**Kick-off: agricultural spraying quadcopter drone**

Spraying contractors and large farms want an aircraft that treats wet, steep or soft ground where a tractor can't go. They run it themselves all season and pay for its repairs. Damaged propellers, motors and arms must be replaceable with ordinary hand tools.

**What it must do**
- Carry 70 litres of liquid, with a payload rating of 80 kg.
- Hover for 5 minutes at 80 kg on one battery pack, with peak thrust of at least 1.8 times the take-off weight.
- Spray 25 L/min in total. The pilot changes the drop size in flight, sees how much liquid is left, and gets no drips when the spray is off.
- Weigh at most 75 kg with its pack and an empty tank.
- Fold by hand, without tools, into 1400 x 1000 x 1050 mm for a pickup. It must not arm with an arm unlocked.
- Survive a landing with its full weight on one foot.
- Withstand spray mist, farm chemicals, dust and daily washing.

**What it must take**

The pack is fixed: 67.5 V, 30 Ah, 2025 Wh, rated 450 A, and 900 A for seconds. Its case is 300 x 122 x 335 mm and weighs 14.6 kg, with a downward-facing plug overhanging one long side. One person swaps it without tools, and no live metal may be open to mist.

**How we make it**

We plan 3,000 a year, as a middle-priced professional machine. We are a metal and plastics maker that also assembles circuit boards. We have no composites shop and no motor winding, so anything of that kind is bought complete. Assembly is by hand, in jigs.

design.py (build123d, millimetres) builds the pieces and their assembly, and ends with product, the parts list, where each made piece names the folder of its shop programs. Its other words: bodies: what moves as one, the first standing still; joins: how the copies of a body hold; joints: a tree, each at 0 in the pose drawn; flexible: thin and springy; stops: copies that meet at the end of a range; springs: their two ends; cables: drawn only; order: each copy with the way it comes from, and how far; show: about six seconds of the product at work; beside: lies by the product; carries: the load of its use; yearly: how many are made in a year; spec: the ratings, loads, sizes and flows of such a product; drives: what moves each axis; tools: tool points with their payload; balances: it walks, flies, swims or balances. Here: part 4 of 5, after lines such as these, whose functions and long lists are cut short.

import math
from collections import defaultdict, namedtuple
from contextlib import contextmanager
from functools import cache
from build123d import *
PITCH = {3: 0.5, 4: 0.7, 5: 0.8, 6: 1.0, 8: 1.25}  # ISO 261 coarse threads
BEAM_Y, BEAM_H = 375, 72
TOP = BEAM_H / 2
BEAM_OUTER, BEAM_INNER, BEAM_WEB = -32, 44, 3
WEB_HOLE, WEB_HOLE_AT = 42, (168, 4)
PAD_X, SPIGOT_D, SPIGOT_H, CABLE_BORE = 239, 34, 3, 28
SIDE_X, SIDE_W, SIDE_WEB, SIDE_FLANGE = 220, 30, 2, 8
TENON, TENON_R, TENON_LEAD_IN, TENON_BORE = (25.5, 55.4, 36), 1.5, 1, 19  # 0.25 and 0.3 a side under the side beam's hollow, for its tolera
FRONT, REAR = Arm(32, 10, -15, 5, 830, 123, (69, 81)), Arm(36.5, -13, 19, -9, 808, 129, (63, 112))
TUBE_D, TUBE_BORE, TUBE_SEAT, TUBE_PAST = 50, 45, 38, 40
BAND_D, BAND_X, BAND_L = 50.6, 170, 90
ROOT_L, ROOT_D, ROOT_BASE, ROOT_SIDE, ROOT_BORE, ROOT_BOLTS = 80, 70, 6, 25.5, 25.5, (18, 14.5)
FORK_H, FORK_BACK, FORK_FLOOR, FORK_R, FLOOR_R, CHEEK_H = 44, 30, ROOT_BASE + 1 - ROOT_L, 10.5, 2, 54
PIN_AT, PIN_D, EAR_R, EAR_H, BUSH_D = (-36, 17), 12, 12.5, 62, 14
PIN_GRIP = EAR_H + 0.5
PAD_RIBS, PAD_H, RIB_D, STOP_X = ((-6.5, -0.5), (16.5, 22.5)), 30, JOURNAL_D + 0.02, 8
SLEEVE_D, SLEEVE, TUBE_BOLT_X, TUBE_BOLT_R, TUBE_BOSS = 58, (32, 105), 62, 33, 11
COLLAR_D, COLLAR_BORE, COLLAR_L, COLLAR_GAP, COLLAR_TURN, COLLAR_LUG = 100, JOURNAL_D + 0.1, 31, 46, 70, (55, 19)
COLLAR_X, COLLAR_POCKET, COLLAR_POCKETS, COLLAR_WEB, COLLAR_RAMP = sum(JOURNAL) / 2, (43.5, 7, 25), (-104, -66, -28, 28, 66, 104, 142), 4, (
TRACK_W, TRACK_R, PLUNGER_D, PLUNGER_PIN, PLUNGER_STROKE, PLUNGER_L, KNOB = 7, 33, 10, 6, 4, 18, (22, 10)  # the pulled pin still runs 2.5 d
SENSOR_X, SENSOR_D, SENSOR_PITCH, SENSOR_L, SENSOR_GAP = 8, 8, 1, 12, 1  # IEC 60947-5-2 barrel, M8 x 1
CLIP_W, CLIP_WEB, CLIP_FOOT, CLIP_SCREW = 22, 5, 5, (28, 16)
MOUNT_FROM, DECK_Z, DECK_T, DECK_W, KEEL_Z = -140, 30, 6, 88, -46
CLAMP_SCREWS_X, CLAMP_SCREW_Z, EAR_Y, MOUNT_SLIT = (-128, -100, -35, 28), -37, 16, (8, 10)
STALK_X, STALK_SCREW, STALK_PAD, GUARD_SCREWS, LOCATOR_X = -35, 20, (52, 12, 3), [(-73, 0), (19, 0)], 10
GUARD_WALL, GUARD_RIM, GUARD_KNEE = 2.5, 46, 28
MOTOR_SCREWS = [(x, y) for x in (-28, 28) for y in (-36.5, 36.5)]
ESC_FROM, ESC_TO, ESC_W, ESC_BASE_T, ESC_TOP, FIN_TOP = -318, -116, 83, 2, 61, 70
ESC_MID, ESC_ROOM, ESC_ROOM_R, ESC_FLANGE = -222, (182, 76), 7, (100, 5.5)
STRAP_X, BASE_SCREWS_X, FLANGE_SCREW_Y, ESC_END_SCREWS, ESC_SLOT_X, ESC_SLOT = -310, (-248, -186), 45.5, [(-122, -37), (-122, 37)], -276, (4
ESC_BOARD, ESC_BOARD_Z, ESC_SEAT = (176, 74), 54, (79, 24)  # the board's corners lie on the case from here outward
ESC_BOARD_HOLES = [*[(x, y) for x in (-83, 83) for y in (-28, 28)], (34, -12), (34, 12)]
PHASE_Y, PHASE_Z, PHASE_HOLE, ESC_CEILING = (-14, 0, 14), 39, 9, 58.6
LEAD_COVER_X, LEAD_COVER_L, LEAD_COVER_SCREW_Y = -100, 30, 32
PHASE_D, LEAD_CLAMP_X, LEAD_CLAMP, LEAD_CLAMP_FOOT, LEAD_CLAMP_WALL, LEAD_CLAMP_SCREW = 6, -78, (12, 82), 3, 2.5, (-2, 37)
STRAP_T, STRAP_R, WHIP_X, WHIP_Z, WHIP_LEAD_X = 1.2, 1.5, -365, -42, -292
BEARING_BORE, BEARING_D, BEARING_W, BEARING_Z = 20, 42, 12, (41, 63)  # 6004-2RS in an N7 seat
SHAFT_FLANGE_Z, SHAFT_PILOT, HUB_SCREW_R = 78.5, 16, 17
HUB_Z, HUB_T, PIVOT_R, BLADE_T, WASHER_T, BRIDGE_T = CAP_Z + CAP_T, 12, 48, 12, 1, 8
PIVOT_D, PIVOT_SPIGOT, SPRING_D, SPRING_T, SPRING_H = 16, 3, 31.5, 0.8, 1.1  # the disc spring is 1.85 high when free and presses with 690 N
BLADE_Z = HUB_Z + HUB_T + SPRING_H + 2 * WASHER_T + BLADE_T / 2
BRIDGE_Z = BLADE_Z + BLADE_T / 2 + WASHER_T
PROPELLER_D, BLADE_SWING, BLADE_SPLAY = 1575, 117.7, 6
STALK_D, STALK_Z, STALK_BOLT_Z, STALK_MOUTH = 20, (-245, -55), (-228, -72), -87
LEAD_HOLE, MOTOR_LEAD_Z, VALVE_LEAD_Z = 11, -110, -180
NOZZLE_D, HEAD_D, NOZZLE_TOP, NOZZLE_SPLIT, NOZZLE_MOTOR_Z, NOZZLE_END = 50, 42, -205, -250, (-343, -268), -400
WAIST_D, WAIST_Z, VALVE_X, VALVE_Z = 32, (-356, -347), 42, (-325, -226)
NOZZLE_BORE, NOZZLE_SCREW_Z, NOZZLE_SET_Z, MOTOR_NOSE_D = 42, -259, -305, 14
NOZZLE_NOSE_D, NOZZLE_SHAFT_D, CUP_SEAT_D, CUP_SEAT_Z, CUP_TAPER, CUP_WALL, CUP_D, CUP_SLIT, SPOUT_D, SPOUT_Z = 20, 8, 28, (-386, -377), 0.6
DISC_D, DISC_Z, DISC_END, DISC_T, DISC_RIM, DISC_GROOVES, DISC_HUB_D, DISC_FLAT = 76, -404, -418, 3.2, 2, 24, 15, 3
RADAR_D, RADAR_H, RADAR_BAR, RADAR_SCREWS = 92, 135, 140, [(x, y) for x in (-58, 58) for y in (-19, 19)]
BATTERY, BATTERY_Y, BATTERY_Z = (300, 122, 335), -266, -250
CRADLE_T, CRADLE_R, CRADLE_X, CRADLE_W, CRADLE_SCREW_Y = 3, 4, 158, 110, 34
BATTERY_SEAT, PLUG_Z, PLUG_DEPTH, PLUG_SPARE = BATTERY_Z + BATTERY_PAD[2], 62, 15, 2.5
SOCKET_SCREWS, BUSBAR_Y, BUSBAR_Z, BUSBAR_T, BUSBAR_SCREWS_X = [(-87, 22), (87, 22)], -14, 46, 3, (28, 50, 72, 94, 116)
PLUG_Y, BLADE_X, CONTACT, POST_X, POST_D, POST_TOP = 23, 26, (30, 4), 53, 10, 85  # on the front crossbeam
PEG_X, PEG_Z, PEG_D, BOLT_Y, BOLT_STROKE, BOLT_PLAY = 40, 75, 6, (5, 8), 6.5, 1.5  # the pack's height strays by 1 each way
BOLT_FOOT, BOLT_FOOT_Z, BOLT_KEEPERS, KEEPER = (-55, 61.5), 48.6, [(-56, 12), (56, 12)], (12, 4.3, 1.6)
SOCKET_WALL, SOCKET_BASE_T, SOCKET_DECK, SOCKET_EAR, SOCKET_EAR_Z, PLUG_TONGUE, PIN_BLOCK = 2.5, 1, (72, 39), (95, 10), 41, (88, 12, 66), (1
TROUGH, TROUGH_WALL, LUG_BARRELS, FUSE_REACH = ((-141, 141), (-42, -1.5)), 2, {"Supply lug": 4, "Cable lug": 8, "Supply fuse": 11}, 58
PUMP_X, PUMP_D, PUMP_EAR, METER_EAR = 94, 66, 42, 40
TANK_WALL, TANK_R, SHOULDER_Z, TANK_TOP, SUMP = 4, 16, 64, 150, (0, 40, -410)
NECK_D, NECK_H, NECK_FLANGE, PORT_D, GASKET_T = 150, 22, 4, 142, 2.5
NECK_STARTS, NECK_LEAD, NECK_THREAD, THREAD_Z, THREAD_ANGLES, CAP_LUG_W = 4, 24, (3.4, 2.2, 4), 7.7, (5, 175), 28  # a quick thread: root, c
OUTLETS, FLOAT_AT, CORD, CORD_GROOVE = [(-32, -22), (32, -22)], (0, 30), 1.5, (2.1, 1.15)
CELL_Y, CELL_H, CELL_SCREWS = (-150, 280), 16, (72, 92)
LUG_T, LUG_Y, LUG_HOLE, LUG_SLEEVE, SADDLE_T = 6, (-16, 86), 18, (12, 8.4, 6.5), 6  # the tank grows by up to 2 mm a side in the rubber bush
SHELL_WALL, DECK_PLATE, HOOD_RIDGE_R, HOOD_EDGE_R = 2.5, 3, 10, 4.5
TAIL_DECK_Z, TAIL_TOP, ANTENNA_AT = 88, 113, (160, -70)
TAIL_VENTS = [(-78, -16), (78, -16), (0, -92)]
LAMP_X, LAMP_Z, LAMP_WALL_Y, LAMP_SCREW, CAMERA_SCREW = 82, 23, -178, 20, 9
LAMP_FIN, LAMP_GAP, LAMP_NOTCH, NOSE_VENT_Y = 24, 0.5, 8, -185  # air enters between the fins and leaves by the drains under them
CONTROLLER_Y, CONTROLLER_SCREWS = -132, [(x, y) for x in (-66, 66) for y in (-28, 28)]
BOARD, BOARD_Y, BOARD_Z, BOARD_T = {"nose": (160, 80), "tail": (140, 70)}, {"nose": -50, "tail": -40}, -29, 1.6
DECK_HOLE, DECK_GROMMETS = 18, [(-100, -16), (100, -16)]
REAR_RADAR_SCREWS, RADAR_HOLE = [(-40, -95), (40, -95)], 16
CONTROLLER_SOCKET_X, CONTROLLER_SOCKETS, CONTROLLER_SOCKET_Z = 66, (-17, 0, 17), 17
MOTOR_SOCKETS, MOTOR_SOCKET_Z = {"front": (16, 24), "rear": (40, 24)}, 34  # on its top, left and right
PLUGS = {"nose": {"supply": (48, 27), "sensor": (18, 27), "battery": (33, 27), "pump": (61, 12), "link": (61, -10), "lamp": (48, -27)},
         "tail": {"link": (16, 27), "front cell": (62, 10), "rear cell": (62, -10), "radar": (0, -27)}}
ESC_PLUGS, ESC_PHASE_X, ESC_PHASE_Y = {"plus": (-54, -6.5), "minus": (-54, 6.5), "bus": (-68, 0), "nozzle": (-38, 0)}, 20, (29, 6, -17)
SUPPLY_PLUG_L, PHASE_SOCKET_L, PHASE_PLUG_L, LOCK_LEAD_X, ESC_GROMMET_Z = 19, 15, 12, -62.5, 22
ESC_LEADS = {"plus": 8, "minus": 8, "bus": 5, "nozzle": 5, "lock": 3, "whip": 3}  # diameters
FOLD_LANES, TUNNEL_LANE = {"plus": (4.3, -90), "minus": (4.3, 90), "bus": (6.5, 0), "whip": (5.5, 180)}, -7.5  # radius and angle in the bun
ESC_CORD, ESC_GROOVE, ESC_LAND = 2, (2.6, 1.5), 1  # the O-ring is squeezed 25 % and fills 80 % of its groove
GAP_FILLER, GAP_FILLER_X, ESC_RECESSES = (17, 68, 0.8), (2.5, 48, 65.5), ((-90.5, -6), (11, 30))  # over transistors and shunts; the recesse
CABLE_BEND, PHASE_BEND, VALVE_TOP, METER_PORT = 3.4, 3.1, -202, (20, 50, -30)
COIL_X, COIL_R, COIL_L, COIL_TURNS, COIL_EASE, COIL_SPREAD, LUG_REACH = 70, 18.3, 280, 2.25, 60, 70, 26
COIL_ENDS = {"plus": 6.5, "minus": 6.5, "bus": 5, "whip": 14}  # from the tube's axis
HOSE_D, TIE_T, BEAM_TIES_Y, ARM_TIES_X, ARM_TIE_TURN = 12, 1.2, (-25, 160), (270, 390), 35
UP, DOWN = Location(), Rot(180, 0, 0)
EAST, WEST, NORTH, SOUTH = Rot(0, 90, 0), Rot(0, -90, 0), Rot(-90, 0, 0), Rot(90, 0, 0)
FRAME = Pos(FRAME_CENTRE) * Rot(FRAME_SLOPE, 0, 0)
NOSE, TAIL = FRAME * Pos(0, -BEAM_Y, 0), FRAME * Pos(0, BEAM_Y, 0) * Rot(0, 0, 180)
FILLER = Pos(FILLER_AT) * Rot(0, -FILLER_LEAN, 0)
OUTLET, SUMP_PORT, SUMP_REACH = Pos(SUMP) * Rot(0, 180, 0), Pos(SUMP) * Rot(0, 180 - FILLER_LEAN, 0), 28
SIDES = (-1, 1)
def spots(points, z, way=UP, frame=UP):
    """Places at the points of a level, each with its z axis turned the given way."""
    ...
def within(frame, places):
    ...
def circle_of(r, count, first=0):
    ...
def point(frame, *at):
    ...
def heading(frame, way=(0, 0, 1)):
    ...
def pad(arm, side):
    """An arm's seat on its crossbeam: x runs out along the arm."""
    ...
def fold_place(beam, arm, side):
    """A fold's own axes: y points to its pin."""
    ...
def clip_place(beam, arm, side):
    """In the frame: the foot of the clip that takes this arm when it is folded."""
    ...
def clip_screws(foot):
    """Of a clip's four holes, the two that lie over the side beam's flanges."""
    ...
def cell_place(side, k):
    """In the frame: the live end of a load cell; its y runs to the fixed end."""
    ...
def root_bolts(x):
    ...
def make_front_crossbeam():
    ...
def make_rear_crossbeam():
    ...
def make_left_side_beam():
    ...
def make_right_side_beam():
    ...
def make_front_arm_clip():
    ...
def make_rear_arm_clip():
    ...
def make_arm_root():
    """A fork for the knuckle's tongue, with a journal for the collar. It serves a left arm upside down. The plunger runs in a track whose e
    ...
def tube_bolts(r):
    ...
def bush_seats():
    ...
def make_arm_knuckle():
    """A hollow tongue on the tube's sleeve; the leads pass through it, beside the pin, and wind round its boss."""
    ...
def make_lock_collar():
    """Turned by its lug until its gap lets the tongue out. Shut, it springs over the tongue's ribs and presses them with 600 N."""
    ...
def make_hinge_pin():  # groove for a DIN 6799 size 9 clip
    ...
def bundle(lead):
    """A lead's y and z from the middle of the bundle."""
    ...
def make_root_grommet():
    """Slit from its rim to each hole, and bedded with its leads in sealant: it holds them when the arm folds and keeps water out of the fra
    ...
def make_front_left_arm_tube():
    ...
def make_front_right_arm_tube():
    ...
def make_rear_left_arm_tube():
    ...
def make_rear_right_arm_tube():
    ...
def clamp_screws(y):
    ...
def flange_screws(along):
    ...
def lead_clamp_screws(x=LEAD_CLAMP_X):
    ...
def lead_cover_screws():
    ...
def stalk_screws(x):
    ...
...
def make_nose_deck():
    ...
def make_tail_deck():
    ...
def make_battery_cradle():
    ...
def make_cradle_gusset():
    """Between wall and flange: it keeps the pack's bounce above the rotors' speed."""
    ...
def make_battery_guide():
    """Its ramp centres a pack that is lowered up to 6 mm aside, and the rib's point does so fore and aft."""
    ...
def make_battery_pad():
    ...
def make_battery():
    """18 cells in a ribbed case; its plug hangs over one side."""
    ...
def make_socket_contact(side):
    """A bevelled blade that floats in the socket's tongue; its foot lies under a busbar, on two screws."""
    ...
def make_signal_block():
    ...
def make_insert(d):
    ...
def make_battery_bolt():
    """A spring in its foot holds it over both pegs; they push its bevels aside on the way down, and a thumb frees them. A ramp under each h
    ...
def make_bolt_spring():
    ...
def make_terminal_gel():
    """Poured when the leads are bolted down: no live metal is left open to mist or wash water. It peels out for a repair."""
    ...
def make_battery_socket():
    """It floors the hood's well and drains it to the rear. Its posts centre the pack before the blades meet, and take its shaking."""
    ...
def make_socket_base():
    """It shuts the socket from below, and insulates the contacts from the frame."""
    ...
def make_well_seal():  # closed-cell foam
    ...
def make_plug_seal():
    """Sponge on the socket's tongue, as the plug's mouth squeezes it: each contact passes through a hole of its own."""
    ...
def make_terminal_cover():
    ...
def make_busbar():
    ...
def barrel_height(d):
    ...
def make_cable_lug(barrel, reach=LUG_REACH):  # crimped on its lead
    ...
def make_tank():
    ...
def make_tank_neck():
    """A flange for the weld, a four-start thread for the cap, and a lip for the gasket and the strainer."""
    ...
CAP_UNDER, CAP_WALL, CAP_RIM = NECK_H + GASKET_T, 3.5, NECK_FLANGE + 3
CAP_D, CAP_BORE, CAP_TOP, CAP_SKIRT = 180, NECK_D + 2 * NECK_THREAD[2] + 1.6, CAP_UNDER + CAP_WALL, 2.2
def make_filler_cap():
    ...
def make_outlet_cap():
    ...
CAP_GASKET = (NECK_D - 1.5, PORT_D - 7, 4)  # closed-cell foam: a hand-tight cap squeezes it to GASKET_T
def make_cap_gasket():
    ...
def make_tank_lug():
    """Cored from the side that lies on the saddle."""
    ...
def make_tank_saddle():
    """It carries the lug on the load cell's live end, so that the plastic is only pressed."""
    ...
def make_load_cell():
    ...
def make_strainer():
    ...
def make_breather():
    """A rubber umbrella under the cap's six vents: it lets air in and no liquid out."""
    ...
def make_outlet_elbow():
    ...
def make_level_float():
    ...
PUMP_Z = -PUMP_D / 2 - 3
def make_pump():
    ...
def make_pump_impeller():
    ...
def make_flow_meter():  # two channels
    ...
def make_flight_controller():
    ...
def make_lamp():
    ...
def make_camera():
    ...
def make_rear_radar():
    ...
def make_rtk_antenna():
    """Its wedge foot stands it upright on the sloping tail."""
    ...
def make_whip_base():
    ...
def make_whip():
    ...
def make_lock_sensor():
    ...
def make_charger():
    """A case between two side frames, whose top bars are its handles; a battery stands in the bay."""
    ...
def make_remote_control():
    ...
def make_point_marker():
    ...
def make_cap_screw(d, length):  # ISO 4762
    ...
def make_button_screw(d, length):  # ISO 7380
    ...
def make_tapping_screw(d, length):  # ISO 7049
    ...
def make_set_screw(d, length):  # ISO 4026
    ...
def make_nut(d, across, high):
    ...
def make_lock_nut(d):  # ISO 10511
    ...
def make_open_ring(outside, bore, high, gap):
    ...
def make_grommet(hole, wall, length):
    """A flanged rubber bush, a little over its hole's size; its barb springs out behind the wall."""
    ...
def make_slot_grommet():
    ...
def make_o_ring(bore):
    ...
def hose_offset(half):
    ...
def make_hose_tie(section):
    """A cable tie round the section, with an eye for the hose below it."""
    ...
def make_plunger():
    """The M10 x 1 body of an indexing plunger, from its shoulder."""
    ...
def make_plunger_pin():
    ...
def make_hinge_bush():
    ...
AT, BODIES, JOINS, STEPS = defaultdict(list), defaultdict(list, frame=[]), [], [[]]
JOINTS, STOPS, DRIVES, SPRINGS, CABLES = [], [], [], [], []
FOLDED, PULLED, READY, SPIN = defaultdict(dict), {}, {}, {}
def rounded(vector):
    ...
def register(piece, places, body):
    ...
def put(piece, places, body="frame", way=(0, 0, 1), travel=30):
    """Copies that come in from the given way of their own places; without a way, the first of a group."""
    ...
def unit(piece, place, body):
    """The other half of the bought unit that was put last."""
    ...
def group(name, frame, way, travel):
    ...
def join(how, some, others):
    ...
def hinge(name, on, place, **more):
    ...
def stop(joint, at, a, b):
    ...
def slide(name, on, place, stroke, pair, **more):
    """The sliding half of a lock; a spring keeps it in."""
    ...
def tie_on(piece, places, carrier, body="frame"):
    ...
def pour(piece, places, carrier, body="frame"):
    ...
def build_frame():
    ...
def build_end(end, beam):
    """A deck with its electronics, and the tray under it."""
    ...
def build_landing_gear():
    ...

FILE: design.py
def build_motor(name, motor, rotor):
    arm, spin = name + " arm", name + " rotor"
    with group(name + " motor", motor, (0, 0, 1), 20):
        carrier = put("Stator carrier", [motor], arm, None)
        join("glue", put("Stator key", [motor * KEY_SEAT], arm), carrier)
        stator = put("Stator", [motor], arm, travel=45)
        join("glue", stator, carrier)  # retaining compound for 180 C
        inner = []
        for z in BEARING_Z[::-1]:
            seat = motor * Pos(0, 0, z)
            join("press", put("Bearing outer ring", [seat], arm, (0, 0, -1), 60), carrier)
            inner.append(unit("Bearing inner ring", seat, spin))
            if z == BEARING_Z[1]:
                put("Outer spacer", [seat * Pos(0, 0, -SPACER_H)], arm, (0, 0, -1), 50)
                put("Inner spacer", [seat * Pos(0, 0, -SPACER_H)], spin, (0, 0, -1), 50)
        join("snap", put("Bearing circlip", [motor * Pos(0, 0, BEARING_Z[0] - 1.75)], arm, (0, 0, -1), 20), carrier)
        with group(name + " bell", motor, (0, 0, 1), 55):
            put("Rotor cap", [rotor], spin, None)
            magnets = put("Magnet ring", [rotor], spin, (0, 0, -1))
            put("Cap screw", spots(cap_screws(), HUB_Z, UP, rotor), spin)
            put("Rotor shaft", [rotor], spin, (0, 0, -1), 60)
            hub = put("Propeller hub", [rotor], spin)
            put("Hub screw", spots(hub_screws(), SHAFT_FLANGE_Z + 20, UP, rotor), spin, travel=40)
        put("Shaft washer", [rotor * Pos(0, 0, BEARING_Z[0] - SHAFT_WASHER[2])], spin, (0, 0, -1))
        put("Shaft screw, thread lock", [rotor * Pos(0, 0, BEARING_Z[0] - SHAFT_WASHER[2]) * DOWN], spin)
    put("Motor screw, thread lock", spots(MOTOR_SCREWS, DECK_Z - DECK_T, DOWN, motor), arm)
    hinge(spin, arm, motor * Pos(0, 0, BEARING_Z[1]))
    DRIVES.append({"joint": spin, "by": [stator[0], magnets[0]], "rated": 22, "peak": 48, "speed": 16200})  # 4650 W at 2000 rpm; 2700 rpm at peak thrust
    return hub[0]

def build_nozzle(name, motor):
    arm, disc, axis = name + " arm", name + " disc", motor * Pos(STALK_X, 0, 0)
    put("Stalk socket", [axis], arm, (0, 0, -1))
    put("Stalk screw", spots(stalk_screws(STALK_X), KEEL_Z - STALK_PAD[2] - 6, DOWN, motor), arm)
    with group(name + " nozzle", axis, (0, 0, -1), 40):
        housing = put("Nozzle housing", [axis], arm, None)
        stator = put("Nozzle motor", [axis], arm, travel=170)[0]
        rotor = unit("Nozzle rotor", axis, disc)
        put("Nozzle set screw", [axis * Pos(0, NOZZLE_D / 2, NOZZLE_SET_Z) * NORTH], arm)
        join("press", cup := put("Feed cup", [axis], arm, (0, 0, -1), 50), housing)
        put("Nozzle screw", within(axis, cup_screws(CUP_SEAT_D / 2 + CUP_WALL)), arm)
        put("Spray disc", [axis], disc, (0, 0, -1))
        put("Disc washer", [axis * Pos(0, 0, DISC_END) * DOWN], disc)
        put("Disc screw", [axis * Pos(0, 0, DISC_END - 1) * DOWN], disc)
        put("Nozzle head", [axis], arm)
        put("Nozzle screw", within(axis, nozzle_screws(NOZZLE_D / 2)), arm)
        stalk = put("Stalk", [axis], arm, travel=50)
        join("press", put("Stalk grommet", [axis * Pos(0, 0, z) for z in (MOTOR_LEAD_Z, VALVE_LEAD_Z)], arm, (1, 0, 0)), stalk)
        join("press", put("Nozzle valve", [axis], arm, (1, 0, 0)), cup)
        put("Valve screw", [axis * Pos(4 - HEAD_D / 2, 0, STALK_BOLT_Z[0]) * WEST], arm, travel=50)
    put("Stalk bolt", [axis * Pos(0, 13, STALK_BOLT_Z[1]) * NORTH], arm, travel=40)
    put("M4 lock nut", [axis * Pos(0, -13, STALK_BOLT_Z[1]) * SOUTH], arm, travel=12)
    hinge(disc, arm, axis * Pos(0, 0, NOZZLE_END))
    DRIVES.append({"joint": disc, "by": [stator, rotor], "rated": 0.48, "peak": 1.1, "speed": 72000})  # 14 L/min brought to the rim's speed at 12000 rpm take 0.42 N m
    SPIN[disc] = 3600


def build_controller(name, motor):
    arm, floor = name + " arm", DECK_Z + ESC_BASE_T
    phases, board = [motor * Pos(ESC_TO, y, PHASE_Z) * EAST for y in PHASE_Y], motor * Pos(ESC_MID, 0, ESC_BOARD_Z + BOARD_T) * DOWN
    with group(name + " controller", motor, (0, 0, 1), 20):
        case = put("Controller case", [motor], arm, None)
        sockets = put("Phase socket", phases, arm)
        join("press", sockets, case)
        pour("Gap filler", spots([(x, 0) for x in GAP_FILLER_X], -GAP_FILLER[2], UP, board), case, arm)
        with group(name + " board", board, (0, 0, 1), 30):
            plate = put("Controller board", [board], arm, None)
            join("solder", put("Supply connector", spots([ESC_PLUGS["plus"], ESC_PLUGS["minus"]], 0, UP, board), arm), plate)
        put("Board screw", spots(ESC_BOARD_HOLES, BOARD_T, UP, board), arm)
        put("Controller seal", [motor * Pos(ESC_MID, 0, floor + ESC_GROOVE[1] / 2)], arm, (0, 0, -1))
        with group(name + " base", motor, (0, 0, -1), 30):
            plate = put("Controller base", [motor], arm, None)
            join("press", put("Controller grommet", [motor], arm), plate)
        put("Cover screw", spots(flange_screws(BASE_SCREWS_X), DECK_Z, DOWN, motor), arm)
    put("Controller screw", spots(ESC_END_SCREWS, DECK_Z - DECK_T, DOWN, motor), arm)
    put("Controller strap", [motor * Pos(STRAP_X, 0, 0)], arm, (0, 0, -1), 60)
    put("Strap screw", spots(flange_screws([STRAP_X]), DECK_Z - STRAP_T, DOWN, motor), arm)
    plugs = put("Phase plug", phases, arm)  # the motor is still loose on its leads, and is set down on its pilot afterwards
    JOINS.extend([a, b, "press"] for a, b in zip(plugs, sockets))


def build_arm(name, beam, spec, side, hand, parked):
    arm, lock, rear = name + " arm", name + " collar", spec is REAR
    fold = fold_place(beam, spec, side)
    sleeve = beam * pad(spec, side) * Pos(ROOT_L, 0, 0)
    line = sleeve * Rot(side * spec.twist, 0, 0)
    motor = line * Pos(spec.length, 0, 0)
    rotor, shut = motor * Rot(0, 0, parked), fold * Pos(COLLAR_X, 0, 0) * (UP if side > 0 else Rot(0, 180, 0)) * EAST * Rot(0, 0, 180)
    with group(name + " root", fold, (1, 0, 0), 20):
        root = put("Arm root", [fold], way=None)
        join("press", put("Root grommet", [sleeve * Pos(-ROOT_L - SPIGOT_H, 0, 0) * EAST], way=(0, 0, -1)), root)
    put("Root screw", within(fold, root_bolts(ROOT_BASE - ROOT_L)), travel=125)
    collar = put("Lock collar", [shut], lock, (0, 0, side), 40)[0]
    plunger, unlocked = shut * Pos(COLLAR_LUG[0], 0, 0) * EAST, {name + " lock": PLUNGER_STROKE}
    index = [*put("Collar plunger", [plunger], lock), unit("Collar plunger pin", plunger, name + " lock")]
    hinge(lock, "frame", shut, range=[0, COLLAR_TURN], after=unlocked, holds_by=[index[1], root[0]])
    slide(name + " lock", lock, plunger, PLUNGER_STROKE, index, holds_by=index)
    for at in (0, COLLAR_TURN):
        stop(lock, at, index[1], root[0])
    foot = FRAME * clip_place(beam, spec, side)
    clip = put(name.split()[0].title() + " arm clip", [foot], way=(1, 0, 0))[0]
    put("Clip screw", [FRAME * p * Pos(0, 0, CLIP_FOOT) for p in clip_screws(clip_place(beam, spec, side))], travel=15)
    with group(arm, fold, (1, 0, 0), 130):
        knuckle = put("Arm knuckle", [fold], arm, None)
        join("press", put("Hinge bush", within(fold, bush_seats()), arm, travel=20), knuckle)
        rest = put("Stop screw, thread lock", [fold * Pos(STOP_X, 3.42 - FORK_BACK, 0) * SOUTH], arm, travel=15)
        join("glue", rest, knuckle)  # drawn at the touch: it is turned out by 0.15 more, until the collar shuts with 6 N m, and locked with compound
        sensor = fold * Pos(SENSOR_X, COLLAR_BORE / 2 - SENSOR_GAP, 0) * NORTH
        join("glue", put("Lock sensor, thread lock", [sensor], arm, travel=20), knuckle)  # threaded, set to its gap and locked with compound
        tube = put(f"{name.capitalize()} arm tube", [line], arm, (1, 0, 0), 75)
        join("glue", tube, knuckle)  # epoxy
        join("press", put("Wear band", [line * Pos(BAND_X, 0, 0) * EAST], arm, travel=spec.length), tube)  # shrunk on with heat
        put("Tube bolt", within(sleeve, tube_bolts(TUBE_BOLT_R)), arm)
        if rear:
            base = put("Whip base", [motor * Pos(WHIP_X, 0, 0)], arm, (1, 0, 0), TUBE_PAST - WHIP_X + 20)
            knee = motor * Pos(WHIP_X, 0, WHIP_Z)
            whip = unit("Whip", knee, name + " whip")
            join("clamp", base, tube)
            hinge(name + " whip", arm, knee * NORTH, range=[0, 90], holds_by=[base[0], whip])
            READY[name + " whip"] = 90
        mount = put("Motor mount", [motor], arm, (1, 0, 0), 200)
        join("clamp", mount, tube)
        join("glue", put("Locating screw, thread lock", [motor * Pos(LOCATOR_X, 0, KEEL_Z + 3) * DOWN], arm), mount)  # threaded, and locked with compound
        put("Clamp screw", within(motor, clamp_screws(EAR_Y)), arm)
        join("glue", put("Controller saddle", [motor], arm), tube)
        build_controller(name, motor)
        hub = build_motor(name, motor, rotor)
        STEPS[-1].append({"put": register("Lead clamp", [motor * Pos(LEAD_CLAMP_X, 0, DECK_Z)], arm), "path": [rounded(heading(motor, way)) for way in ((-16, 0, 0), (0, 0, 80))]})
        put("Lamp screw", spots(lead_clamp_screws(), DECK_Z + LEAD_CLAMP_FOOT, UP, motor), arm)
        put("Lead cover", [motor * Pos(LEAD_COVER_X, 0, 0)], arm, travel=60)
        put("Lamp screw", spots(lead_cover_screws(), DECK_Z + 2, UP, motor), arm, travel=40)
        put("Motor guard", [motor], arm, (0, 0, -1), 80)
        put("Deck screw, thread lock", spots(GUARD_SCREWS, KEEL_Z - GUARD_WALL, DOWN, motor), arm)
        if rear:
            build_nozzle(name, motor)
            tie_on("Arm tie", [line * Rot(-side * ARM_TIE_TURN, 0, 0) * Pos(x, 0, 0) * EAST * Rot(0, 0, 90) for x in ARM_TIES_X], tube, arm)
    pin = fold * Pos(*PIN_AT, EAR_H / 2)
    hinge_pin = put("Hinge pin", [pin], travel=80)
    join("snap", put("Hinge clip", [pin * Pos(0, 0, -PIN_GRIP - 1.13) * Rot(0, 0, -90)], way=(-1, 0, 0), travel=20), hinge_pin)
    PULLED.update(unlocked)
    READY.update({lock: COLLAR_TURN, name + " rotor": 90 - parked + side * BLADE_SPLAY, name + " blade 1": 90, name + " blade 2": -90})
    before = {k: v for k, v in (PULLED | READY).items() if k.split()[1] == name.split()[1]}
    before.update({k: v for k, v in FOLDED["front"].items() if rear and k.split()[1] == name.split()[1]})
    hinge(arm, "frame", fold * Pos(PIN_AT), range=[0, spec.fold], after=before, holds_by=[collar, knuckle[0]])
    stop(arm, 0, rest[0], root[0])
    stop(arm, spec.fold, tube[0], clip)  # the clip grips the wear band, and holds the arm folded
    FOLDED[name.split()[0]][arm] = spec.fold
    SPIN[name + " rotor"] = hand * 1800
    return name, rotor, hand, hub


def build_propeller(name, rotor, hand, hub):
    spin, seats = name + " rotor", [rotor * Rot(0, 0, 180 * k) * Pos(PIVOT_R, 0, 0) for k in (0, 1)]
    put("Blade sleeve", [p * Pos(0, 0, HUB_Z + HUB_T - PIVOT_SPIGOT) for p in seats], spin)
    put("Blade spring", [p * Pos(0, 0, HUB_Z + HUB_T) for p in seats], spin)
    put("Blade shim", [p * Pos(0, 0, HUB_Z + HUB_T + SPRING_H) for p in seats], spin)
    put("Blade washer", [p * Pos(0, 0, BLADE_Z - BLADE_T / 2 - WASHER_T) for p in seats], spin)
    blades = [put("CCW blade" if hand > 0 else "CW blade", [p * Pos(0, 0, BLADE_Z)], f"{name} blade {k}")[0] for k, p in enumerate(seats, 1)]
    washers = put("Blade washer", [p * Pos(0, 0, BRIDGE_Z - WASHER_T) for p in seats], spin)
    put("Blade clamp", [rotor], spin)
    put("Pivot screw, thread lock", [p * Pos(0, 0, BRIDGE_Z + BRIDGE_T) for p in seats], spin, travel=40)
    for k, (seat, part, washer) in enumerate(zip(seats, blades, washers), 1):
        swing = [-BLADE_SWING, BLADE_SWING]
        hinge(f"{name} blade {k}", spin, seat * Pos(0, 0, BLADE_Z), range=swing, holds_by=[washer, part])  # the disc spring presses the blade between its washers
        for angle in swing:
            stop(f"{name} blade {k}", angle, part, hub)


@contextmanager
def screw_cap(name, place, neck, travel):
    """A third of a turn frees it; the gasket's friction keeps it on."""
    with group(name, place, (0, 0, 1), travel):
        cap = put(name.capitalize(), [place], name, None)
        join("press", gasket := put("Cap gasket", [place * Pos(0, 0, NECK_H + (GASKET_T - CAP_GASKET[2]) / 2)], name, (0, 0, -1)), cap)
        yield name
    STEPS[-1][-1] |= {"lead": NECK_LEAD, "at": rounded(place.position)}
    hinge(name, "frame", place, pitch=NECK_LEAD, range=[0, 270], comes_out=True, holds_by=[*gasket, neck])
    JOINTS[-1]["type"] = "screw"


def build_tank():
    filler, outlet = FRAME * FILLER, FRAME * OUTLET
    lugs = [FRAME * cell_place(side, k) * Pos(0, 0, CELL_H + SADDLE_T) for side in SIDES for k in (0, 1)]
    put("Tank saddle", [p * Pos(0, 0, -SADDLE_T) for p in lugs])
    with group("tank", FRAME, (0, 0, 1), 560):
        tank = put("Tank", [FRAME], way=None)
        eyes = put("Tank lug", lugs, way=(0, 0, -1))
        necks = put("Tank neck", [filler, outlet])
        join("weld", eyes + necks, tank)  # hot plate, in a jig
        for place, eye in zip(lugs, eyes):
            join("press", bush := put("Lug bush", [place], way=(0, 0, -1)), [eye])
            join("press", put("Lug sleeve", [place], way=(0, 0, -1)), bush)
        put("Strainer", [filler, outlet], travel=80)
        with screw_cap("outlet cap", outlet, necks[1], 80) as body:
            put("Elbow seal", spots(OUTLETS, CAP_TOP + CORD_GROOVE[1] / 2, UP, outlet), body)
            put("Outlet elbow", spots(OUTLETS, CAP_TOP, UP, outlet), body)
            put("Elbow nut", spots(OUTLETS, CAP_UNDER, DOWN, outlet), body)
            put("Float seal", spots([FLOAT_AT], CAP_UNDER - CORD_GROOVE[1] / 2, DOWN, outlet), body)
            put("Level float", spots([FLOAT_AT], CAP_UNDER, UP, outlet), body, (0, 0, -1))
            put("Float nut", spots([FLOAT_AT], CAP_TOP, UP, outlet), body)
    put("Lug washer", [p * Pos(0, 0, LUG_SLEEVE[2]) for p in lugs], way=(0, -1, 0))
    put("Lug screw", [p * Pos(0, 0, LUG_SLEEVE[2] + 2) for p in lugs])
    with screw_cap("filler cap", filler, necks[0], 30) as body:
        join("press", put("Breather", [filler * Pos(0, 0, CAP_TOP)], body, (0, 0, -1)), ["Filler cap-1"])


def build_covers():
    put("Hood", [NOSE], travel=80)
    put("Cover screw", spots(hood_screws(), TOP + SHELL_WALL, UP, NOSE), travel=80)
    with group("tail cover", TAIL, (0, 0, 1), 60):
        cover = put("Tail cover", [TAIL], way=None)
        join("glue", put("Vent filter", spots(TAIL_VENTS, TAIL_TOP - SHELL_WALL, DOWN, TAIL)), cover)
        put("RTK antenna", spots(antennas(), TAIL_DECK_Z, UP, TAIL))
        put("Antenna nut", spots(antennas(), TAIL_DECK_Z - SHELL_WALL, DOWN, TAIL))
    put("Cover screw", spots(tail_screws(), TOP + SHELL_WALL, UP, TAIL), travel=90)
    seat = FRAME * Pos(0, BATTERY_Y, BATTERY_SEAT)
    put("Battery", [seat], "battery", travel=380)
    STEPS[-1][-1]["aside"] = {"Battery bolt-1": rounded(heading(NOSE, (-BOLT_STROKE, 0, 0)))}
    JOINTS.append({"name": "battery", "type": "slide", "after": {"battery lock": BOLT_STROKE}, "on": "frame", "moves": "battery", "at": rounded(seat.position), "axis": rounded(heading(seat)), "range": [0, 380], "comes_out": True, "holds_by": ["Battery bolt-1", "Battery-1"]})
    stop("battery", 0, "Battery-1", "Battery pad-1")


RADAR = Pos(sum(brace_corners("front")[1:3], Vector()) / 2)
ARMS = [("front left", NOSE, FRONT, -1, -1, 86), ("front right", NOSE, FRONT, 1, 1, 88), ("rear left", TAIL, REAR, 1, 1, 91), ("rear right", TAIL, REAR, -1, -1, 86)]  # hand 1 turns anticlockwise
build_frame()
build_end("nose", NOSE)
build_end("tail", TAIL)
propellers = [build_arm(*arm) for arm in ARMS]
build_landing_gear()
build_tank()
build_covers()
for propeller in propellers:
    build_propeller(*propeller)
KIT = [*put("Battery", [Pos(-2078, -284, 0) * Rot(0, 0, 90), Pos(-1796, -284, 0) * Rot(0, 0, 90)]), *put("Charger", [Pos(-2002, 776, 0)]),
       *put("Remote control", [Pos(-640, -528, 0)]), *put("Point marker", [Pos(-879, -368, 0)]),
       *put("Arm strap", [Pos(x, -290, 0) for x in (-880, -820, -760, -700)])]


# ---------------------------------------------------------------- cables and hoses
RED, BLACK, GREY, HOSE = "red rubber", "black rubber", "grey rubber", "#26282a rubber"


def run(place, side, *corners):
    """Corners on the centre frame; the other side's are mirrored."""
    return [("frame", point(place, side * x, y, z)) for x, y, z in corners]


def lane(place, side, *corners, body="frame"):
    """Corners along an arm; the other side's are mirrored."""
    return [(body, point(place, x, side * y, z)) for x, y, z in corners]


def plug(end, name, side, rise):
    """Up from a board's plug."""
    (x, y), z = PLUGS[end][name], BOARD_Z + BOARD_T
    return run(NOSE if end == "nose" else TAIL, side, (x, y + BOARD_Y[end], z), (x, y + BOARD_Y[end], z + rise))


def cable(d, finish, *runs, bend=CABLE_BEND):
    """Straight from corner to corner, each rounded to bend diameters."""
    corners = sum(runs, [])
    ways = [(b[1] - a[1]).normalized() for a, b in zip(corners, corners[1:])]
    through = [(*corners[0], ways[0])[:3]]
    for (body, at, *own), a, b in zip(corners[1:], ways, ways[1:]):
        half, r = math.radians(a.get_angle(b) / 2), bend * d
        middle = (body, at + (b - a).normalized() * r * (1 / math.cos(half) - 1), (a + b).normalized()) if half > 0.001 else (body, at, a)
        ends = [(body, at + way * k * r * math.tan(half), way) for way, k in ((a, -1), (b, 1))]
        through += [(body, at, *own)] if own else [ends[0], middle, ends[1]] if half > 0.4 else ends if half > 0.04 else [middle]
    CABLES.append({"d": d, "finish": finish, "through": [[body, rounded(at), rounded(way)] for body, at, way in [*through, (*corners[-1], ways[-1])[:3]]]})


def terminal(side, k, d, reach):
    """Straight out of a lug on a busbar."""
    return run(NOSE, side, *[(BUSBAR_SCREWS_X[k], BUSBAR_Y - LUG_REACH - y, BUSBAR_Z + BUSBAR_T + d / 2 + 0.2) for y in (0, reach)])


def controller_socket(side, k):
    return run(NOSE, side, (CONTROLLER_SOCKET_X, CONTROLLER_Y + CONTROLLER_SOCKETS[k], CONTROLLER_SOCKET_Z - TOP))


def coil(x, lead):
    """A lead's slack, x along it: a helix on the tube's wall that eases in and out."""
    def ramp(run):
        return max(run, 0) ** 2 / (2 * COIL_EASE)

    def inward(run, r):
        return (COIL_R - r) * (1 + math.cos(math.pi * min(run / COIL_SPREAD, 1))) / 2
    first, angle = FOLD_LANES[lead]
    turn = (ramp(x) - ramp(x - COIL_EASE) - ramp(x + COIL_EASE - COIL_L)) * COIL_TURNS / (COIL_L - COIL_EASE)
    return Vector(COIL_X + x, *circle_of(COIL_R - inward(x, first) - inward(COIL_L - x, COIL_ENDS[lead]), 1, angle + 360 * turn)[0])


def wire_arm(name, beam, spec, side):
    """The leads pass the fold inside the tongue, in a bundle beside the pin. Folding winds 55 of them round its boss, out of a loose coil in the tube that has 100 to give.
    The hose's slack hangs under the side beam."""
    arm, rear = name + " arm", spec is REAR
    seat, flank = beam * pad(spec, side), -side if rear else side
    sleeve, along = seat * Pos(ROOT_L, 0, 0), heading(seat, (1, 0, 0))
    line = sleeve * Rot(side * spec.twist, 0, 0)
    motor = line * Pos(spec.length, 0, 0)

    def fold_and_coil(lead):
        (y, z), steps = bundle(lead), [COIL_L * k / 32 for k in range(33)]
        turns = [(arm, point(line, *coil(x, lead)), heading(line, coil(x + 0.1, lead) - coil(x - 0.1, lead)).normalized()) for x in steps]
        tunnel = [(body, point(sleeve, x, y + side * TUNNEL_LANE, z), along) for body, x in (("frame", PIN_AT[0]), (arm, PIN_AT[0] + 20))]
        return [*lane(seat, 1, *[(-SPIGOT_H - 6, y, z)] * (not rear)), ("frame", point(seat, ROOT_BASE, y, z), along), *tunnel, *turns]

    def through_tenon(x, z):
        mouth, bend = run(TAIL, side, (SIDE_X + x, BEAM_INNER + TENON[2] + 20, z), (SIDE_X + x, 33, z))
        return [mouth, (*bend, heading(TAIL, (0, -1, 0)))]

    def up_to(socket, z, top=ESC_BOARD_Z):
        x, y = ESC_PLUGS[socket]
        return lane(motor, 1, (ESC_MID + x, -y, z), (ESC_MID + x, -y, top), body=arm)

    poles = [(RED, "plus"), (BLACK, "minus")][::flank]
    if rear:
        crossing = run(NOSE, flank, (168, -89, 21)) if flank > 0 else run(NOSE, flank, (179, -100, 38))
        near = terminal(flank, 3, 8, 29) + run(NOSE, flank, (158, -65, 18), (162, 82, 14), (220, 133, 1)) + through_tenon(-4.2, 0)
        far = terminal(-flank, 2, 8, 62 - 5 * flank) + crossing + run(NOSE, flank, (168, 67, 9), (228, 118, -3)) + through_tenon(4.2, 0)
    else:
        crossing = run(NOSE, flank, (142, -62, -3)) if flank > 0 else run(NOSE, flank, (-8, -80, 27), (52, -69, 19), (156, -66, -7))
        near = terminal(flank, 4, 8, 47) + run(NOSE, flank, (125, -78, -15), (137, 24, -8), (192, 33, -11))
        far = terminal(-flank, 1, 8, 32) + crossing + run(NOSE, flank, (145, 20, -8), (196, 22, -7))
    for (finish, pole), way in zip(poles, (near, far)):
        cable(ESC_LEADS[pole], finish, way, fold_and_coil(pole), up_to(pole, 0, ESC_BOARD_Z - SUPPLY_PLUG_L))
    x, y = MOTOR_SOCKETS[name.split()[0]]
    port = run(NOSE, flank, *[(x, CONTROLLER_Y + y, z) for z in (MOTOR_SOCKET_Z - TOP, 20)])
    way = run(NOSE, flank, (150, -40, 10), (170, 72, 0), (225, 115, -15)) + through_tenon(0, -6.2) if rear else run(NOSE, side, (68, -93, 8), (101, 15, 1), (133, 26, -15), (197, 29, -17))
    cable(ESC_LEADS["bus"], GREY, port, way, fold_and_coil("bus"), up_to("bus", COIL_ENDS["bus"]))
    back = COLLAR_BORE / 2 - SENSOR_GAP - SENSOR_L
    cable(ESC_LEADS["lock"], GREY, lane(sleeve, side, (SENSOR_X, back, 0), (SENSOR_X, 11, 0), (COIL_X, 12, 6), (COIL_X + COIL_SPREAD, 0, 0), body=arm),
          lane(motor, 1, (ESC_MID + LOCK_LEAD_X, 0, 0), (ESC_MID + LOCK_LEAD_X, 0, 36), (ESC_MID + ESC_PLUGS["bus"][0], 4, ESC_BOARD_Z), body=arm))
    for y, pad_y in zip(PHASE_Y, ESC_PHASE_Y):
        x, low, socket = ESC_MID + ESC_PHASE_X, DECK_Z + ESC_BASE_T + 3.3, ESC_TO - PHASE_SOCKET_L
        cable(PHASE_D, BLACK, lane(motor, 1, (x, -pad_y, ESC_BOARD_Z), (x, -pad_y, low), (x + 25, -pad_y, low), (socket - 7, y, PHASE_Z), (socket, y, PHASE_Z), body=arm), bend=PHASE_BEND)
        low = DECK_Z + PHASE_D / 2
        clamped = [(arm, point(motor, LEAD_CLAMP_X + k * LEAD_CLAMP[0] / 2, y, low), along) for k in SIDES]
        plugged, gripped = point(motor, ESC_TO + PHASE_PLUG_L, y, PHASE_Z), clamped[0][1]
        dip = [(arm, plugged, along), (arm, (plugged + gripped) / 2, heading(motor * Rot(0, 2 * along.get_angle(gripped - plugged), 0), (1, 0, 0)))]
        cable(PHASE_D, BLACK, dip, clamped, lane(motor, 1, (-65, y, low), (-58, y, low + 5), body=arm), bend=PHASE_BEND)
    if not rear:
        return
    cable(ESC_LEADS["whip"], BLACK, controller_socket(flank, 1), run(NOSE, flank, (106, -136, -19), (184, -52, 22), (177, 72, 15), (217, 105, 7)), through_tenon(0, 6.5), fold_and_coil("whip"),
          lane(motor, 1, (WHIP_LEAD_X, 0, -14), (WHIP_LEAD_X, 0, -37), (WHIP_X + 30, 0, -31), (WHIP_X + 7, 0, -31), body=arm))
    cable(ESC_LEADS["nozzle"], GREY, up_to("nozzle", -8)[::-1], lane(motor, 1, (76, 5, 8), (52, 25, -18), (22, 26, -42), (16, 20, -63), (-12, -4, -106), (-37, 4, -111), (STALK_X, 4.6, -180), (STALK_X, 4.6, NOZZLE_MOTOR_Z[1]), body=arm))
    cable(3, GREY, lane(motor, 1, (STALK_X, -4.6, NOZZLE_MOTOR_Z[1]), (STALK_X, -4.6, VALVE_LEAD_Z - 34), (STALK_X - 2, 0, VALVE_LEAD_Z), (-4, 0, VALVE_LEAD_Z), (-4, 0, STALK_BOLT_Z[0] + 8), body=arm))
    bay = FRAME * Pos(0, BATTERY_Y, BATTERY_Z - CRADLE_T)
    elbow, port = (OUTLETS[1][0], SUMP[1] + OUTLETS[1][1] - 38, SUMP[2] - CAP_UNDER - CAP_WALL - 13), (METER_PORT[0], METER_PORT[2])
    under, beside = -hose_offset(TOP), circle_of(hose_offset(TUBE_D / 2), 1, -90 - ARM_TIE_TURN)[0]
    cable(16, HOSE, run(FRAME, flank, elbow, (32, -78, -451), (94, -140, -289)), run(bay, flank, (PUMP_X, 76, PUMP_Z)))
    cable(HOSE_D, HOSE, run(bay, flank, (PUMP_X, 36, PUMP_Z - 48), (94, 36, -132), (40, -100, -125), (20, -100, -30), (port[0], -METER_PORT[1], port[1])))
    cable(HOSE_D, "clear", run(bay, flank, (port[0], METER_PORT[1], port[1]), (30, 96, -30)), run(FRAME, flank, (196, -166, -196), (SIDE_X, -110, under), (SIDE_X, BEAM_TIES_Y[1] + 28, under), (226, 275, -150), (258, 352, -56)),
          lane(seat, side, (150, -12, -50), (280, -27, -31), *[(ROOT_L + x, *beside) for x in (ARM_TIES_X[0] - 30, ARM_TIES_X[1] + 25)], body=arm), lane(motor, side, (-266, -27, -30), (-180, -12, -58), (-90, -22, -58), (-4, -22, -62), (7, 0, -150), (STALK_X + VALVE_X, 0, VALVE_TOP), body=arm))


def wire_frame():
    for side, finish in zip(SIDES, (BLACK, RED)):
        d, reach = LUG_BARRELS["Supply lug"], FUSE_REACH if side > 0 else LUG_REACH
        lug = [(BUSBAR_SCREWS_X[0], BUSBAR_Y - reach - y, BUSBAR_Z + BUSBAR_T + barrel_height(LUG_BARRELS["Supply fuse"] if side > 0 else d)) for y in (14, 0)]
        cable(d, finish, plug("nose", "supply", side, 28), run(NOSE, side, (30, -86, 10) if side > 0 else (30, -57, 14), *lug))
        cable(4, GREY, plug("nose", "lamp", side, 50), run(NOSE, side, (82, -150, 22), (LAMP_X, LAMP_WALL_Y, LAMP_Z - 1)))
        cable(5, GREY, plug("nose", "pump", side, 26), run(NOSE, side, (100, -20, -1), (100, -19, -62)), run(FRAME, side, (100, -345, -200), (94, -345, -289), (PUMP_X, BATTERY_Y - 50, BATTERY_Z - CRADLE_T + PUMP_Z)))
        cable(3, BLACK, controller_socket(side, 0), run(NOSE, side, (101, -141, -24), (185, -37, 19), (170, 65, -15), (209, 111, -9), (211, 185, -15)),
              run(TAIL, -side, (212, 138, -8), (174, 92, -4), (172, -70, 14), (160, -70, 40), (*ANTENNA_AT, TAIL_DECK_Z - 12)))
        for name, k, z in (("front cell", 0, 40), ("rear cell", 1, 45)):
            start = run(FRAME * cell_place(side, k), side * (1 - 2 * k), (-12, 82, z - TOP), (-18, 94 - 24 * k, z - TOP))
            turn = run(TAIL, -side, (200, 126, 40), (170, 52, 15), (150, 4, 18), (100, -30, -6)) if k == 0 else run(TAIL, -side, (202, 112, 46), (158, 52, 15), (110, -50, -6))
            cable(3, GREY, start, turn, plug("tail", name, -side, 21)[::-1])
    cable(7, GREY, plug("nose", "link", -1, 36), run(NOSE, -1, (144, -46, 33), (156, 72, -8), (213, 132, -3), (219, 149, -23)), run(TAIL, 1, (219, 135, -13), (185, 104, 7), (156, 34, 0), (90, -4, 22)), plug("tail", "link", 1, 48)[::-1])
    cable(4, GREY, plug("nose", "battery", 1, 24), run(NOSE, 1, (36, -66, 8), (0, -70, 14), (0, -66, TOP + 3.2), (0, PLUG_Y, TOP + 3.2), (0, PLUG_Y, PLUG_TONGUE[2] - PIN_BLOCK[2])))
    cable(5, GREY, plug("nose", "link", 1, 28), run(NOSE, 1, (100, -76, 0), (92, -114, -19)), controller_socket(1, 2))
    cable(3, GREY, controller_socket(-1, 2), run(NOSE, -1, (84, -114, -19), (78, -124, 12), (0, -150, 22), (0, LAMP_WALL_Y, LAMP_Z - 1)))
    cable(4, GREY, plug("nose", "sensor", 1, 46), run(NOSE, 1, (97, -13, 18), (98, -13, -66)), run(RADAR, 1, (10, 72, -40), (0, RADAR_D / 2, -40)))
    cable(4, GREY, plug("nose", "sensor", -1, 46), run(NOSE, -1, (97, -13, 18), (98, -13, -66)), run(FRAME, -1, (92, -345, -200), (0, -340, -270), (0, BATTERY_Y - 30, BATTERY_Z - 20)))
    cable(3, GREY, plug("tail", "link", -1, 21), run(TAIL, -1, (100, -24, 6), (100, -16, -62)), run(FRAME, 1, (40, 322, -175), (0, 175, -400), (0, 130, -466), (0, 70, -466)), run(FRAME * OUTLET, 1, (*FLOAT_AT, CAP_UNDER + 14)))
    cable(4, GREY, plug("tail", "radar", 1, 26), run(TAIL, 1, (0, -96, -1), (0, REAR_RADAR_SCREWS[0][1], TRAY_FLOOR)))


wire_frame()
for name, beam, spec, side, *_ in ARMS:
    wire_arm(name, beam, spec, side)


def thread(d, start, end, pitch=None, male=False):
    return {"male": male, "d": d, "pitch": pitch or PITCH[d], "from": list(start), "to": list(end)}


def copies(piece, part):
    return [place * part for place in AT[piece]]


if __name__ == "__main__":
    assembly = Compound(children=[
        *copies("Front crossbeam", make_front_crossbeam()),  # Front crossbeam
        *copies("Rear crossbeam", make_rear_crossbeam()),  # Rear crossbeam
        *copies("Arm root", make_arm_root()),  # Arm root
        *copies("Arm knuckle", make_arm_knuckle()),  # Arm knuckle
        *copies("Lock collar", make_lock_collar()),  # Lock collar
        *copies("Leg socket", make_leg_socket()),  # Leg socket
        *copies("Stalk socket", make_stalk_socket()),  # Stalk socket
        *copies("Stalk", make_stalk()),  # Stalk
        *copies("Stator carrier", make_stator_carrier()),  # Stator carrier
        *copies("Nozzle housing", make_nozzle_housing()),  # Nozzle housing
        *copies("Hinge pin", make_hinge_pin()),  # Hinge pin
        *copies("Left side beam", make_left_side_beam()),  # Left side beam
        *copies("Right side beam", make_right_side_beam()),  # Right side beam
        *copies("Motor mount", make_motor_mount()),  # Motor mount
        *copies("Controller saddle", make_controller_saddle()),  # Controller saddle
        *copies("Radar clamp", make_radar_clamp()),  # Radar clamp
        *copies("Left landing frame", make_left_landing_frame()),  # Left landing frame
        *copies("Right landing frame", make_right_landing_frame()),  # Right landing frame
        *copies("Front cross tube", make_front_cross_tube()),  # Front cross tube
        *copies("Rear cross tube", make_rear_cross_tube()),  # Rear cross tube
        *copies("Toe step", make_toe_step()),  # Toe step
        *copies("Nose deck", make_nose_deck()),  # Nose deck
        *copies("Tail deck", make_tail_deck()),  # Tail deck
        *copies("Battery cradle", make_battery_cradle()),  # Battery cradle
        *copies("Cradle gusset", make_cradle_gusset()),  # Cradle gusset
        *copies("Controller base", make_controller_base()),  # Controller base
        *copies("Controller case", make_controller_case()),  # Controller case
        *copies("Rotor cap", make_rotor_cap()),  # Rotor cap
        *copies("Propeller hub", make_propeller_hub()),  # Propeller hub
        *copies("Blade clamp", make_blade_clamp()),  # Blade clamp
        *copies("Rotor shaft", make_rotor_shaft()),  # Rotor shaft
        *copies("Inner spacer", make_inner_spacer()),  # Inner spacer
        *copies("Outer spacer", make_outer_spacer()),  # Outer spacer
        *copies("Shaft washer", make_shaft_washer()),  # Shaft washer
        *copies("Blade sleeve", make_blade_sleeve()),  # Blade sleeve
        *copies("Controller strap", make_controller_strap()),  # Controller strap
        *copies("Busbar", make_busbar()),  # Busbar
        *copies("Battery guide", make_battery_guide()),  # Battery guide
        *copies("Nozzle head", make_nozzle_head()),  # Nozzle head

        *copies("Feed cup", make_feed_cup()),  # Feed cup
        *copies("Spray disc", make_spray_disc()),  # Spray disc
        *copies("Front arm clip", make_front_arm_clip()),  # Front arm clip
        *copies("Rear arm clip", make_rear_arm_clip()),  # Rear arm clip
        *copies("Tee half", make_tee_half()),  # Tee half
        *copies("Lead cover", make_lead_cover()),  # Lead cover
        *copies("Lead clamp", make_lead_clamp()),  # Lead clamp
        *copies("Motor guard", make_motor_guard()),  # Motor guard
        *copies("Battery pad", make_battery_pad()),  # Battery pad
        *copies("Foot pad", make_foot_pad()),  # Foot pad
        *copies("Cap gasket", make_cap_gasket()),  # Cap gasket
        *copies("Vent filter", make_vent_filter()),  # Vent filter
        *copies("Controller seal", make_controller_seal()),  # Controller seal
        *copies("Well seal", make_well_seal()),  # Well seal
        *copies("Plug seal", make_plug_seal()),  # Plug seal
        *copies("Terminal cover", make_terminal_cover()),  # Terminal cover
        *copies("Hood", make_hood()),  # Hood
        *copies("Tail cover", make_tail_cover()),  # Tail cover
        *copies("Nose tray", make_nose_tray()),  # Nose tray
        *copies("Tail tray", make_tail_tray()),  # Tail tray
        *copies("Tank", make_tank()),  # Tank
        *copies("Tank lug", make_tank_lug()),  # Tank lug
        *copies("Tank saddle", make_tank_saddle()),  # Tank saddle
        *copies("Tank neck", make_tank_neck()),  # Tank neck
        *copies("Filler cap", make_filler_cap()),  # Filler cap
        *copies("Outlet cap", make_outlet_cap()),  # Outlet cap
        *copies("Controller board", make_controller_board()),  # Controller board
        *copies("Hub board", make_hub_board()),  # Hub board
        *copies("Weighing board", make_weighing_board()),  # Weighing board
        *copies("Front left arm tube", make_front_left_arm_tube()),  # Front left arm tube
        *copies("Front right arm tube", make_front_right_arm_tube()),  # Front right arm tube
        *copies("Rear left arm tube", make_rear_left_arm_tube()),  # Rear left arm tube
        *copies("Rear right arm tube", make_rear_right_arm_tube()),  # Rear right arm tube
        *copies("CCW blade", make_ccw_blade()),  # CCW blade
        *copies("CW blade", make_cw_blade()),  # CW blade
        *copies("Stator", make_stator()),  # Stator
        *copies("Magnet ring", make_magnet_ring()),  # Magnet ring
        *copies("Stator key", make_stator_key()),  # Stator key
        *copies("Bearing outer ring", ring(BEARING_D, 27.2, BEARING_W)),  # Bearing outer ring
        *copies("Bearing inner ring", ring(27, BEARING_BORE, BEARING_W)),  # Bearing inner ring
        *copies("Bearing circlip", make_open_ring(44.4, 38, 1.75, 7)),  # Bearing circlip
        *copies("Hinge clip", make_open_ring(18.5, 9, 1.1, 7.6)),  # Hinge clip
        *copies("Hinge bush", make_hinge_bush()),  # Hinge bush
        *copies("Blade washer", ring(40, PIVOT_D + 0.2, WASHER_T)),  # Blade washer
        *copies("Blade spring", make_blade_spring()),  # Blade spring
        *copies("Blade shim", ring(32, PIVOT_D + 0.2, WASHER_T)),  # Blade shim
        *copies("Gap filler", make_gap_filler()),  # Gap filler
        *copies("Phase socket", make_phase_socket()),  # Phase socket
        *copies("Phase plug", make_phase_plug()),  # Phase plug
        *copies("Supply connector", make_supply_connector()),  # Supply connector
        *copies("Controller grommet", make_controller_grommet()),  # Controller grommet
        *copies("Deck grommet", make_grommet(DECK_HOLE, 1.5, DECK_PLATE)),  # Deck grommet
        *copies("Web grommet", make_grommet(WEB_HOLE, 1.5, BEAM_WEB)),  # Web grommet
        *copies("Wear band", ring(BAND_D, TUBE_D - 0.02, BAND_L)),  # Wear band
        *copies("Lock sensor, thread lock", make_lock_sensor()),  # Lock sensor, thread lock
        *copies("Nozzle motor", make_nozzle_motor()),  # Nozzle motor
        *copies("Nozzle rotor", make_nozzle_rotor()),  # Nozzle rotor
        *copies("Nozzle valve", make_nozzle_valve()),  # Nozzle valve
        *copies("Pump", make_pump()),  # Pump
        *copies("Pump impeller", make_pump_impeller()),  # Pump impeller
        *copies("Flow meter", make_flow_meter()),  # Flow meter
        *copies("Load cell", make_load_cell()),  # Load cell
        *copies("Strainer", make_strainer()),  # Strainer
        *copies("Outlet elbow", make_outlet_elbow()),  # Outlet elbow
        *copies("Level float", make_level_float()),  # Level float
        *copies("Battery", make_battery()),  # Battery
        *copies("Battery socket", make_battery_socket()),  # Battery socket
        *copies("Socket contact", make_socket_contact(1)),  # Socket contact
        *copies("Minus contact", make_socket_contact(-1)),  # Minus contact
        *copies("Socket insert", make_insert(6)),  # Socket insert
        *copies("Cover insert", make_insert(3)),  # Cover insert
        *copies("Signal block", make_signal_block()),  # Signal block
        *copies("Socket base", make_socket_base()),  # Socket base
        *copies("Bolt spring", make_bolt_spring()),  # Bolt spring
        *copies("Bolt keeper", ring(*KEEPER)),  # Bolt keeper
        *copies("Keeper screw", make_tapping_screw(3.5, 13)),  # Keeper screw
        *copies("Battery bolt", make_battery_bolt()),  # Battery bolt
        *copies("Flight controller", make_flight_controller()),  # Flight controller
        *copies("Lamp", make_lamp()),  # Lamp
        *copies("Camera", make_camera()),  # Camera
        *copies("Nose radar", make_nose_radar()),  # Nose radar
        *copies("Rear radar", make_rear_radar()),  # Rear radar
        *copies("RTK antenna", make_rtk_antenna()),  # RTK antenna
        *copies("Whip base", make_whip_base()),  # Whip base
        *copies("Whip", make_whip()),  # Whip
        *copies("Cover pillar", make_nut(4, 7, BEAM_H)),  # Cover pillar
        *copies("Board standoff", ring(4.2, 3, BOARD_Z + TOP + DECK_PLATE)),  # Board standoff
        *copies("Charger", make_charger()),  # Charger
        *copies("Remote control", make_remote_control()),  # Remote control
        *copies("Point marker", make_point_marker()),  # Point marker
        *copies("Arm strap", ring(50, 20, 20)),  # Arm strap
        *copies("Root screw", make_cap_screw(6, 20)),  # Root screw
        *copies("Stop screw, thread lock", make_button_screw(6, 8)),  # Stop screw, thread lock
        *copies("Load cell screw", make_cap_screw(5, 16)),  # Load cell screw
        *copies("Socket screw", make_cap_screw(4, 12)),  # Socket screw
        *copies("Terminal screw", make_cap_screw(6, 14)),  # Terminal screw
        *copies("Terminal washer", ring(14, 6.4, 1.5)),  # Terminal washer
        *copies("Radar screw", make_cap_screw(4, 14)),  # Radar screw
        *copies("Leg socket screw", make_cap_screw(5, 14)),  # Leg socket screw
        *copies("Leg bolt", make_cap_screw(6, 45)),  # Leg bolt
        *copies("Hub screw", make_cap_screw(5, 20)),  # Hub screw
        *copies("Motor screw, thread lock", make_cap_screw(6, 14)),  # Motor screw, thread lock
        *copies("Stalk screw", make_cap_screw(5, 18)),  # Stalk screw
        *copies("Stalk bolt", make_cap_screw(4, 35)),  # Stalk bolt
        *copies("Valve screw", make_cap_screw(4, 45)),  # Valve screw
        *copies("Tube bolt", make_button_screw(5, 10)),  # Tube bolt
        *copies("Clamp screw", make_cap_screw(5, 20)),  # Clamp screw
        *copies("Controller screw", make_cap_screw(4, 16)),  # Controller screw
        *copies("Strap screw", make_cap_screw(4, 10)),  # Strap screw
        *copies("Pivot screw, thread lock", make_cap_screw(8, 35)),  # Pivot screw, thread lock
        *copies("Lug screw", make_cap_screw(8, 25)),  # Lug screw
        *copies("Lamp screw", make_cap_screw(3, 8)),  # Lamp screw
        *copies("Lamp washer", ring(7, 3.2, LAMP_GAP)),  # Lamp washer
        *copies("Unit screw, thread lock", make_cap_screw(3, 6)),  # Unit screw, thread lock
        *copies("Beam screw", make_button_screw(5, 12)),  # Beam screw
        *copies("Guide screw", make_button_screw(4, 12)),  # Guide screw
        *copies("Cradle screw, thread lock", make_button_screw(5, 10)),  # Cradle screw, thread lock
        *copies("Board screw", make_button_screw(3, 6)),  # Board screw
        *copies("Deck screw, thread lock", make_button_screw(5, 12)),  # Deck screw, thread lock
        *copies("Tray screw", make_button_screw(3, 6)),  # Tray screw
        *copies("Pillar screw", make_button_screw(4, 12)),  # Pillar screw
        *copies("Cap screw", make_button_screw(3, 16)),  # Cap screw
        *copies("Shaft screw, thread lock", make_button_screw(6, 16)),  # Shaft screw, thread lock
        *copies("Nozzle screw", make_button_screw(3, 10)),  # Nozzle screw
        *copies("Clip screw", make_button_screw(4, 12)),  # Clip screw
        *copies("Cover screw", make_button_screw(4, 8)),  # Cover screw
        *copies("Locating screw, thread lock", make_set_screw(5, 20)),  # Locating screw, thread lock
        *copies("Nozzle set screw", make_set_screw(4, 4)),  # Nozzle set screw
        *copies("Disc screw", make_button_screw(4, 10)),  # Disc screw
        *copies("Disc washer", ring(12, 4.3, 1)),  # Disc washer
        *copies("M4 lock nut", make_lock_nut(4)),  # M4 lock nut
        *copies("Leg nut", make_lock_nut(6)),  # Leg nut
        *copies("Antenna nut", make_nut(12, 18, 6)),  # Antenna nut
        *copies("Elbow nut", make_nut(16, 24, 8)),  # Elbow nut
        *copies("Float nut", make_nut(10, 16, 5)),  # Float nut
        *copies("Tee screw", make_tapping_screw(4.2, 16)),  # Tee screw
        *copies("Collar plunger", make_plunger()),  # Collar plunger
        *copies("Collar plunger pin", make_plunger_pin()),  # Collar plunger pin
        *copies("Slot grommet", make_slot_grommet()),  # Slot grommet
        *copies("Stalk grommet", make_stalk_grommet()),  # Stalk grommet
        *copies("Cable liner", ring(TENON_BORE + 0.2, TENON_BORE - 1.4, TENON[2])),  # Cable liner
        *copies("Root grommet", make_root_grommet()),  # Root grommet
        *copies("Breather", make_breather()),  # Breather
        *copies("Elbow seal", make_o_ring(17)),  # Elbow seal
        *copies("Float seal", make_o_ring(11)),  # Float seal
        *copies("Lug sleeve", ring(*LUG_SLEEVE)),  # Lug sleeve
        *copies("Lug bush", ring(LUG_HOLE + 0.3, LUG_SLEEVE[0] - 0.2, LUG_T)),  # Lug bush
        *copies("Cable lug", make_cable_lug(LUG_BARRELS["Cable lug"])),  # Cable lug
        *copies("Supply lug", make_cable_lug(LUG_BARRELS["Supply lug"])),  # Supply lug
        *copies("Supply fuse", make_cable_lug(LUG_BARRELS["Supply fuse"], FUSE_REACH)),  # Supply fuse
        *copies("Terminal gel", make_terminal_gel()),  # Terminal gel
        *copies("Beam tie", make_hose_tie(RectangleRounded(SIDE_W, BEAM_H, 2))),  # Beam tie
        *copies("Arm tie", make_hose_tie(Circle(TUBE_D / 2))),  # Arm tie
        *copies("Lug washer", ring(24, 8.4, 2)),  # Lug washer
    ])

CONTACT_NAME = "silver-plated copper blade contact 30 x 4 with a terminal for two M6 screws, 100 V 400 A, 900 A for seconds, "
PLUNGER = "spring-loaded indexing plunger M10 x 1 x 18, pin 6, stroke 4, with knob"
NOZZLE_MOTOR = "sealed brushless nozzle motor 42 x 75 with driver, pulse input, tacho and valve output and 8 mm plug, 67.5 V 600 W, 12000 rpm"
product = {
    "name": "Agricultural spraying quadcopter drone",
    "yearly": 3000,
    "pieces": {
        "Front crossbeam": {"folder": "front_crossbeam", "material": "aluminium 6061-T6", "finish": "#1c1c1e paint"},
        "Rear crossbeam": {"folder": "rear_crossbeam", "material": "aluminium 6061-T6", "finish": "#1c1c1e paint"},
        "Arm root": {"folder": "arm_root", "material": "aluminium 7075-T6", "finish": "#1c1c1e paint"},
        "Arm knuckle": {"folder": "arm_knuckle", "material": "aluminium 7075-T6", "finish": "#1c1c1e paint"},
        "Lock collar": {"folder": "lock_collar", "material": "aluminium A380", "finish": "#1c1c1e paint"},
        "Leg socket": {"folder": "leg_socket", "material": "aluminium A380", "finish": "#1c1c1e paint"},
        "Stalk socket": {"folder": "stalk_socket", "material": "aluminium A380", "finish": "#1c1c1e paint"},
        "Stalk": {"folder": "stalk", "material": "aluminium 6061-T6", "finish": "#1c1c1e paint"},
        "Stator carrier": {"folder": "stator_carrier", "material": "aluminium 6061-T6", "finish": "#1c1c1e paint"},
        "Nozzle housing": {"folder": "nozzle_housing", "material": "aluminium 6061-T6", "finish": "#1c1c1e paint"},
        "Hinge pin": {"folder": "hinge_pin", "material": "stainless steel 420", "finish": "stainless steel"},
        "Left side beam": {"folder": "left_side_beam", "material": "aluminium 6063-T6", "finish": "#1c1c1e paint"},
